Hello,

We supply research and teaching labs that spin samples in fixed-angle high-speed rotors. They need a reusable 10 mL screw cap centrifuge tube. They spin solids down to a pellet, must see that pellet from outside, and then pour off the liquid. We expect to sell 500,000 tubes a year.

The rotors hold tubes at 25 degrees in round-bottomed pockets of 16.2 to 16.5 mm bore. Most pockets support a tube for 70 mm from the bottom. Some are deeper than the tube is long, so the closed tube must pass the bore over its full length. The rotor lid leaves 95 mm from the pocket floor. Bench racks have 16.3 mm holes or larger, at 19.5 mm pitch.

At top speed the tube carries 8 mL at 50,000 g and 4 °C. Filled to 10 mL, it is spun at up to 8,000 g. It must not leak in either case. Empty with its cap, it should weigh no more than 5.5 g, to stay within the rotors' load allowance.

Users fill it with pipettes up to 8 mm in diameter, and air must escape past them. A gloved hand must be able to close it tight with no more than 300 N mm, and the cap should come off in three and a half turns at most.

Tubes are washed by hand with mild detergent, wiped with 70% ethanol or dilute bleach, and autoclaved open at 121 °C for 20 minutes. No crevice should hold old sample after washing.

Our plant is a normal labware maker's: injection and extrusion blow moulding, sheet forming, ultrasonic welding, pad printing and clean packing. Outside firms supply rubber, glass, turned parts and tooling.

Regards,
Product Manager, Laboratory Consumables

The designer's answer:

**What the rotor does to the tube**

At 50,000 g, water gains 1,000 kg/m³ × 9.81 × 50,000 = 0.49 MPa for each millimetre of radial depth. At 25 degrees an 8 mL fill is about 28 mm deep, which gives 14 MPa at the bottom. A free wall of 6.8 mm inside radius and 1.2 mm thickness would then see 14 × 6.8 / 1.2 = 79 MPa, more than three times polypropylene's yield of 25 MPa. The pocket must carry this pressure, so the tube has to fit it closely and be able to stretch onto it.

The other cases are the cap's own weight in the spin, a 10 mL fill that reaches the seal at 8,000 g, hand torque, and repeated autoclaving.

**Design decisions**

1. **A barrel that the pocket can back up.** The barrel is 16 mm in diameter with a hemispherical bottom of 8 mm radius. It goes into the smallest pocket with 0.2 mm to spare. In a spin it stretches by 0.2/16 = 1.3% to 0.5/16 = 3.1% before it lies on the pocket. A flat or conical bottom would bridge the round floor and bend.

2. **A narrowed neck, so that the cap passes the pocket.** A straight tube is simpler and could be injection moulded. But a thread on its 16 mm outside, under a 1.25 mm skirt, makes a cap of at least 18.5 mm, which cannot enter a 16.2 mm pocket and leaves 1 mm between caps in a rack. A threaded plug inside a straight barrel would fit, but puts the thread in the sample and in the pouring path. I narrow the neck to 12.6 mm, and the cap is then 16 mm across, like the barrel. Neighbouring caps in a rack stand 3.5 mm apart.

3. **Polypropylene for both pieces.** The pellet must show through a wall that survives 121 °C, ethanol and bleach. Polycarbonate is clearer, but it crazes under stress in ethanol and loses strength with repeated autoclaving. Polyethylene is too close to melting at 121 °C. Natural medical polypropylene is translucent, bears all of these and stretches onto the pocket.

4. **A 1.2 mm wall, set by volume and mass.** The inside holds 9.7 mL up to the end of the barrel at 71.2 mm. Ten millilitres stand at about 73.9 mm, below the neck, and the brim volume is 10.7 mL. A 1.5 mm wall would take about 0.8 mL from the inside and add 0.7 g, giving 5.8 g, so it fails on both counts. Only the shoulder and the barrel's end, from 65 mm up, are 1.6 mm thick, because they bend over the edge of a 70 mm pocket. The extra lies on the inside, as the outside must pass the pocket.

5. **One straight 9 mm bore through the neck.** An 8 mm pipette has 0.5 mm of air around it. The bore leaves 1.25 mm of wall under the thread's 11.5 mm root and 1.8 mm in the plain neck.

6. **A coarse thread of three turns.** The neck has 13 mm crests and a 2.12 mm pitch, single start and right hand. Three turns lift the cap 6.36 mm and free it. A 1 mm pitch over the same length would need more than six turns, and its fine form would not fill well in a blown neck. The lead angle is atan(2.12 / (π × 12.25)) = 3.2 degrees. Friction of 0.2 gives 11 degrees, so the thread locks itself.

7. **A seal without a second material.** An O-ring needs a groove, which holds old sample. A flat rim alone leaks at any nick and relaxes as the plastic creeps. I use a tapered ring under the cap's top panel that plugs the mouth.
   - The ring tapers 4 degrees a side and measures 9.2 mm where it meets the edge of the 9 mm bore, so it is squeezed 0.1 mm a side.
   - It first touches 0.1 / tan 4° = 1.43 mm before shut, so only the last two thirds of a turn is stiff.
   - Pressure inside pushes the ring outwards, against the bore.

8. **The rim is the stop, not the taper.** A taper used as the stop would go on wedging this thin mouth open. The cap's ceiling lands on a flat rim 0.91 mm wide, with an area of 30 mm². The cap weighs about 0.7 g. Its whole weight at 50,000 g is 0.0007 × 9.81 × 50,000 = 343 N, or 11 MPa on the rim. The true figure is lower, since the cap sits nearer the rotor's axis. The skirt ends 1.0 mm above the shoulder blend and never touches it.

9. **A grip within the barrel's diameter.** At 250 N mm the fingers must give 250 / 7.9 = 32 N around the cap. Thirty-six ribs stand about 0.2 mm out from a 15.5 mm skirt and stay inside the 16 mm band below them. The band also keeps 1.1 mm of wall around the 13.8 mm lead-in, where the skirt's diameter would leave 0.85 mm.

**Making the two pieces**

- **Tube: extrusion blow moulding.** The barrel is 13.6 mm inside and the mouth 9 mm, so no solid core could come out. The mould parts through the axis and forms the thread. The blow pin sizes the bore and cuts the rim, which keeps the parting line off the sealing faces. The shoulder is rounded at 5 mm, because a blown wall thins in sharp corners, and the parison is extruded thicker for it and for the barrel's end. An injected preform would avoid a weld across the bottom, but our blow machines work from an extruded parison. I accept the weld and test it.
- **Cap: injection moulding on an unscrewing core.** The top panel and the skirt above the band are close to 1.2 mm thick. The outside has 0.6 degrees of draft, and the ribs run along the pull. The thread runs out at the ceiling so that the core can unscrew. The ribs also hold the cap in the cavity while the core turns. The ring has no undercut.

Nothing is bought in except resin and packing.

**Putting it together**

1. Let both mouldings cool and shrink, then gauge the barrel, bore and ring.
2. Check that the tail is off flush at the bottom, and leak test the tube at 1 bar.
3. Hold the tube by its barrel, lower the cap along the axis and screw it down with a torque-limited chuck.
4. Check removal torque, and autoclave and spin samples of each lot.
5. Pack.

**Check against the brief**

- Passes a 16.2 mm pocket over its full length: met as made, 16.0 mm at barrel and cap band. A barrel moulded 0.2 mm over size would touch, so every lot is gauged. Whether a tube that has been stretched in a 16.5 mm pocket still enters a 16.2 mm one is to be tested.
- Rack holes of 16.3 mm at 19.5 mm pitch: met as made. Tubes that have been stretched in a 16.5 mm pocket are to be tested here too.
- Under a 95 mm lid: met, 85.9 mm capped.
- 10 mL capacity: met, with the level below the neck.
- Empty mass of 5.5 g at most: met, 5.1 g.
- 8 mm pipettes with room for air: met, 9 mm bore.
- Pouring off the liquid: to be tested. Air must get in past it through the 9 mm bore without gulps that stir up the pellet; if it can't, the bore must grow.
- Off in 3.5 turns: met, 3 turns.
- Closes within 300 N mm: to be tested. I estimate 170 N mm as the ring goes in and 250 N mm on the rim.
- Pellet visible: to be confirmed on samples. The wall is translucent, not clear.
- Washing, ethanol, bleach and 121 °C: the material bears them. The seal after repeated cycles is to be tested. The cap must be off its thread in the autoclave, or the tube collapses as it cools.
- No crevice: to be tested. The tube's inside is smooth, but the cap has a gap around the ring, 2.2 mm deep and about 2 mm wide, less at the thread, which must rinse clean.
- 10 mL at 8,000 g without leaking: to be tested. I estimate 1.0 mm of liquid over the seal, or about 0.8 bar.
- 8 mL at 50,000 g and 4 °C: to be tested. This is the hardest target.

**Weak spots**

- The weld crosses the bottom, where the wall stretches onto the pocket. No calculation proves its life, so samples are spun cold after autoclaving.
- In a pocket that supports only 70 mm, the shoulder and neck stand free. With a 12 mm neck and a 1.2 mm wall I estimate 22 to 24 MPa at 50,000 g, both at the neck's foot and where the barrel bends over the pocket's edge, against a yield of about 25 MPa. The 12.6 mm neck has ((12.6⁴ − 9⁴) / 12.6) / ((12⁴ − 9⁴) / 12) = 1.25 times the bending strength, which leaves 24 / 1.25 = 19 MPa at its foot. At the pocket's edge the 1.6 mm wall has (16⁴ − 12.8⁴) / (16⁴ − 13.6⁴) = 1.24 times the strength, but the thicker end adds about 3% to the bending, which leaves 24 × 1.03 / 1.24 = 20 MPa. The wall stays 1.6 mm thick down to 65 mm, where I estimate that the bending has halved. The thread's root keeps its 1.25 mm, as the 9 mm bore leaves no more. It has 0.80 times the strength of a 12 mm neck but, being higher, only about 5/8 of the bending at that neck's foot, so it sees 24 × 5/8 / 0.80 = 19 MPa. That leaves out the notch of the thread groove, which raises the peak. The root's radius and the peak stress there must be worked out before release. Deeper pockets are the safer choice at top speed. But most rotors have the 70 mm ones, so the barrel's end, shoulder and neck must be proved in cold spins after autoclaving before release.
- If the blown wall follows the thread instead of the pin, the bore ripples and the ring's squeeze can fall to about half. Bores are gauged for this.
- The neck is stretched whenever the cap is shut and will take a small set. The ring's grip relaxes with it.

design.py (build123d, millimetres) builds the pieces and their assembly, and ends with product, the parts list, where each made piece names the folder of its shop programs. Its other words: bodies: what moves as one, the first standing still; joints: a tree, each at 0 in the pose drawn; holds_by: the pair that keeps a setting, or hand, or load; stops: copies that meet at the end of a range; order: each copy with the way it comes from, and how far; show: about six seconds of the product at work; stands: false if it is held, hung or bolted down; comes_out: pulls right out; tube: a soft hose that may be pinched shut; yearly: how many are made in a year; spec: the ratings, loads, sizes and flows of such a product.

FILE: design.py
"""Oak Ridge style screw cap centrifuge tube, 10 mL: a blown tube and a moulded, linerless cap."""
from math import radians, sqrt, tan

from build123d import *


# Tube. Barrel and bottom go into a round-bottomed rotor pocket or a rack hole for 16 mm tubes.
barrel_d = 16
shoulder_z = 71.2  # where the barrel ends
shoulder_r = 5
neck_d = 12.6
neck_blend = 1
tube_h = 84.7  # the rim, on which the cap stops
wall = 1.2
end_wall = 1.6  # in the shoulder and the barrel's end, which bend over the edge of a 70 mm pocket
end_z = 65  # where the barrel's wall reaches it
end_taper = 5  # height over which it grows

# Thread: the diameter and pitch of bottle size 13, with the maker's own semi-buttress form; one start, right hand.
thread_d = 13  # the neck's crests; the cap's true 13.3 is drawn at this size too
root_d = 11.5
pitch = 2.12  # 12 to the inch
groove_w = 1  # between the neck's crests; the cap's ridge is 0.1 narrower
load_flank = 10  # under each turn of the neck's thread
back_flank = 20
turns = 3
overrun = 0.4  # neck thread left below the shut cap's
thread_end = 30  # the slope at both ends of the neck's thread
land_d = 11.4  # plain land under the rim, clear of the cap's thread
land_h = 1
thread_top = tube_h - land_h
thread_z = thread_top - turns * pitch - overrun
crest_top = thread_top - (thread_d - land_d) / 2 * tan(radians(thread_end))

# Mouth: one straight bore through the whole neck, which leaves a full wall under the thread's root.
bore_d = land_d - 2 * wall
mouth_lead = 0.5  # depth of the lead-in for the seal ring
mouth_angle = 30  # clears the ring's root and leaves a rim 0.9 wide
mouth_d = bore_d + 2 * mouth_lead * tan(radians(mouth_angle))

# Cap; heights are from its lower rim.
cap_z = 76.4
cap_h = 9.5
band_d = 16
band_h = 2
skirt_d = 15.5
top_r = 1.5
draft = 0.6
rib_count = 36
rib_root_r = 0.22
rib_tip_r = 0.18
rib_end_r = 0.1
rib_top = 8.4
lead_in_d = 13.8
lead_in_h = thread_z + overrun - cap_z
ceiling = tube_h - cap_z
panel = cap_h - ceiling
ceiling_r = 0.3

# Seal ring: a tapered plug without undercut, squeezed by the edge where the mouth's lead-in meets the bore.
ring_squeeze = 0.2  # on the diameter at that edge, with the rim on the ceiling
ring_taper = 4  # a side, outside and inside
ring_h = 2.2
ring_wall = 0.9  # at the root
ring_r = 0.15  # at the tip and the outer root
ring_slope = tan(radians(ring_taper))
ring_d = bore_d + ring_squeeze + 2 * mouth_lead * ring_slope  # at the root


def flask(inset, end_inset, neck, top):
    """Round bottom and barrel lying inset under the tube's outside, the barrel's end and shoulder lying end_inset under it,
    and a plain neck of that diameter up to top."""
    r, end_r, neck_r, arc_r = barrel_d / 2 - inset, barrel_d / 2 - end_inset, neck / 2, shoulder_r - end_inset
    neck_z = shoulder_z + sqrt(arc_r**2 - (arc_r - end_r + neck_r) ** 2)
    with BuildPart() as body:
        with BuildSketch(Plane.XZ) as half:
            with BuildLine():
                RadiusArc((0, inset), (r, barrel_d / 2), -r)
                Polyline((r, barrel_d / 2), (r, end_z - end_taper), (end_r, end_z), (end_r, shoulder_z))
                RadiusArc((end_r, shoulder_z), (neck_r, neck_z), -arc_r)
                Polyline((neck_r, neck_z), (neck_r, top), (0, top), (0, inset))
            make_face()
            fillet(half.vertices().sort_by_distance((neck_r, neck_z, 0))[0], neck_blend + end_inset)
        revolve(axis=Axis.Z)
    return body.part


def tube_outside():
    run_out_z = thread_z - (thread_d - neck_d) / 2 * tan(radians(thread_end))
    with BuildPart() as body:
        add(flask(0, 0, neck_d, run_out_z))
        with BuildSketch(Plane.XZ):  # thread and land
            Polygon((0, run_out_z), (neck_d / 2, run_out_z), (thread_d / 2, thread_z), (thread_d / 2, crest_top),
                    (land_d / 2, thread_top), (land_d / 2, tube_h), (0, tube_h), align=None)
        revolve(axis=Axis.Z)
    return body.part


def make_tube():
    with BuildPart() as tube:
        add(tube_outside())
        add(flask(wall, end_wall, bore_d, tube_h), mode=Mode.SUBTRACT)
        with Locations((0, 0, tube_h)):  # lead-in
            Cone(bore_d / 2, mouth_d / 2, mouth_lead, align=(Align.CENTER, Align.CENTER, Align.MAX), mode=Mode.SUBTRACT)
    return tube.part


def grip_rib():
    """A fine, slightly tapered rib with a rounded end; its foot is sunk in the band."""
    with BuildPart() as rib:
        with Locations((0, 0, -rib_root_r)):
            Cone(rib_root_r, rib_tip_r, rib_top - band_h + rib_root_r, align=(Align.CENTER, Align.CENTER, Align.MIN))
        fillet(rib.edges().sort_by(Axis.Z)[-1], rib_end_r)
    return rib.part


def make_cap():
    slope = tan(radians(draft))
    lead_in_wall = lead_in_h - (lead_in_d - thread_d) / 2
    outer, inner, lean = ring_d / 2, ring_d / 2 - ring_wall, ring_h * ring_slope
    with BuildPart() as cap:
        with BuildSketch(Plane.XZ):  # band, skirt and top
            Polygon((0, 0), (band_d / 2, 0), (band_d / 2 - slope * band_h, band_h), (skirt_d / 2, band_h),
                    (skirt_d / 2 - slope * (cap_h - band_h), cap_h), (0, cap_h), align=None)
        revolve(axis=Axis.Z)
        fillet(cap.edges().sort_by(Axis.Z)[-1], top_r)

        rib = grip_rib()
        with Locations((0, 0, band_h)), PolarLocations(skirt_d / 2, rib_count):
            add(rib, rotation=(0, -draft, 0))

        with BuildSketch(Plane.XZ) as room:
            Polygon((0, 0), (lead_in_d / 2, 0), (lead_in_d / 2 - slope * lead_in_wall, lead_in_wall),  # lead-in and thread
                    (thread_d / 2, lead_in_h), (thread_d / 2, ceiling), (0, ceiling), align=None)
            Polygon((inner + lean, ceiling - ring_h), (outer - lean, ceiling - ring_h), (outer, ceiling), (inner, ceiling),
                    align=None, mode=Mode.SUBTRACT)  # seal ring
            _, inner_root, outer_root, corner = room.vertices().group_by(Axis.Y)[-1].sort_by(Axis.X)
            fillet([inner_root, corner], ceiling_r)
            fillet(room.vertices().sort_by_distance(outer_root)[0], ring_r)
            fillet(room.vertices().filter_by_position(Axis.Y, ceiling - ring_h, ceiling - ring_h), ring_r)
        revolve(axis=Axis.Z, mode=Mode.SUBTRACT)
    return cap.part


if __name__ == "__main__":
    assembly = Compound(children=[
        Location((0, 0, 0)) * make_tube(),  # Tube-1
        Location((0, 0, cap_z)) * make_cap(),  # Cap-1
    ])

# Both threads are drawn plain at one diameter, without their running play
neck_thread = {"male": True, "d": thread_d, "pitch": pitch, "from": [0, 0, thread_z], "to": [0, 0, crest_top]}
# The cap's runs out at the ceiling, so that its core can unscrew.
cap_thread = {"male": False, "d": thread_d, "pitch": pitch, "from": [0, 0, lead_in_h], "to": [0, 0, ceiling]}
seal = ["Cap-1", "Tube-1"]
on_ribs = [skirt_d / 2, 0, cap_z + (band_h + rib_top) / 2]

# The cap's angle from shut: off its thread, ring just touching the mouth, rim just touching the ceiling.
free = turns * 360
touching = round(ring_squeeze / 2 / ring_slope / pitch * 360)
seated = 6

# Travel of the tube in a rack and in a rotor.
rack_depth = 60
pocket_depth = 70

product = {
    "name": "Oak Ridge screw cap centrifuge tube, 10 mL",
    "yearly": 500000,
    "pieces": {
        "Tube": {"folder": "tube", "material": "PP medical", "finish": "frosted clear plastic", "threads": [neck_thread]},
        "Cap": {"folder": "cap", "material": "PP medical", "finish": "frosted clear plastic", "threads": [cap_thread]},
    },
    "bodies": {"tube": ["Tube-1"], "cap": ["Cap-1"]},
    # At the end of its range the cap is off the thread; the straight lift off the neck has no joint
    "joints": [{"name": "cap", "type": "screw", "on": "tube", "moves": "cap", "at": [0, 0, cap_z], "axis": [0, 0, 1],
                "pitch": pitch, "range": [0, free], "comes_out": True, "holds_by": seal}],
    "stops": [{"joint": "cap", "at": 0, "between": seal}],
    "order": [{"put": ["Tube-1"]}, {"put": ["Cap-1"], "from": [0, 0, 1], "travel": 12}],
    "show": [{"move": {"cap": free}, "seconds": 3}, {"move": {"cap": 0}, "seconds": 3}],
    "stands": False,
    "spec": {
        "size": [barrel_d, barrel_d, cap_z + cap_h],
        "grams": 5.1,
        "mates": [],  # neck and cap are the maker's own and fit only each other; rotor pockets follow no standard
        "wetted": ["Tube-1", "Cap-1"],
        "meets": ["water", "ethanol", "bleach", "autoclave"],
        "range_c": [4, 121],  # autoclaved with the cap off its thread
        "rcf": 50000,  # filled to 8 mL, in a close rotor pocket, which carries the liquid's pressure and backs the bottom's weld
        # 1 bar is the leak test's pressure; in a spin the bottom sees about 140 bar against the pocket
        "loads": [{"in": "Tube-1", "bar": 1}],
        "flows": [{"of": "water", "bar": 1, "in": [0, 0, shoulder_z], "out": [(neck_d + lead_in_d) / 4, 0, cap_z],
                   "open": {"cap": free}, "shut": {"cap": 0}}],
        # Torques are for a friction of 0.2; the cap is opened after its ring has relaxed.
        "acts": [
            {"act": "tube from hole", "mate": "rack hole for 16 mm tubes", "from": 0, "to": rack_depth, "grip": "Cap-1", "at": on_ribs,
             "by": ["weight"], "curve": [[0, 0.05], [rack_depth, 0.05]], "source": "worked"},
            {"act": "screw cap open", "joint": "cap", "from": 0, "to": free, "grip": "Cap-1", "at": on_ribs, "hold": "Tube-1", "by": [seal],
             "curve": [[0, 0], [2, 150], [seated, 100], [touching, 8], [free, 5]], "source": "worked"},
            {"act": "screw cap close", "joint": "cap", "from": free, "to": 0, "grip": "Cap-1", "at": on_ribs, "hold": "Tube-1", "by": [seal],
             "curve": [[free, 5], [touching, 8], [seated, 170], [0, 250]], "source": "worked"},
            {"act": "tube into hole", "mate": "rotor pocket for 16 mm tubes", "from": pocket_depth, "to": 0, "grip": "Cap-1", "at": on_ribs,
             "by": ["weight"], "curve": [[pocket_depth, -0.13], [1, -0.13], [0, 1]], "source": "worked"},
            {"act": "tube from hole", "mate": "rotor pocket for 16 mm tubes", "from": 0, "to": pocket_depth, "grip": "Cap-1", "at": on_ribs,
             "by": ["weight", "swollen wall rubbing"], "curve": [[0, 0], [0.5, 2], [5, 0.2], [pocket_depth, 0.13]], "source": "estimated"},
        ],
    },
}
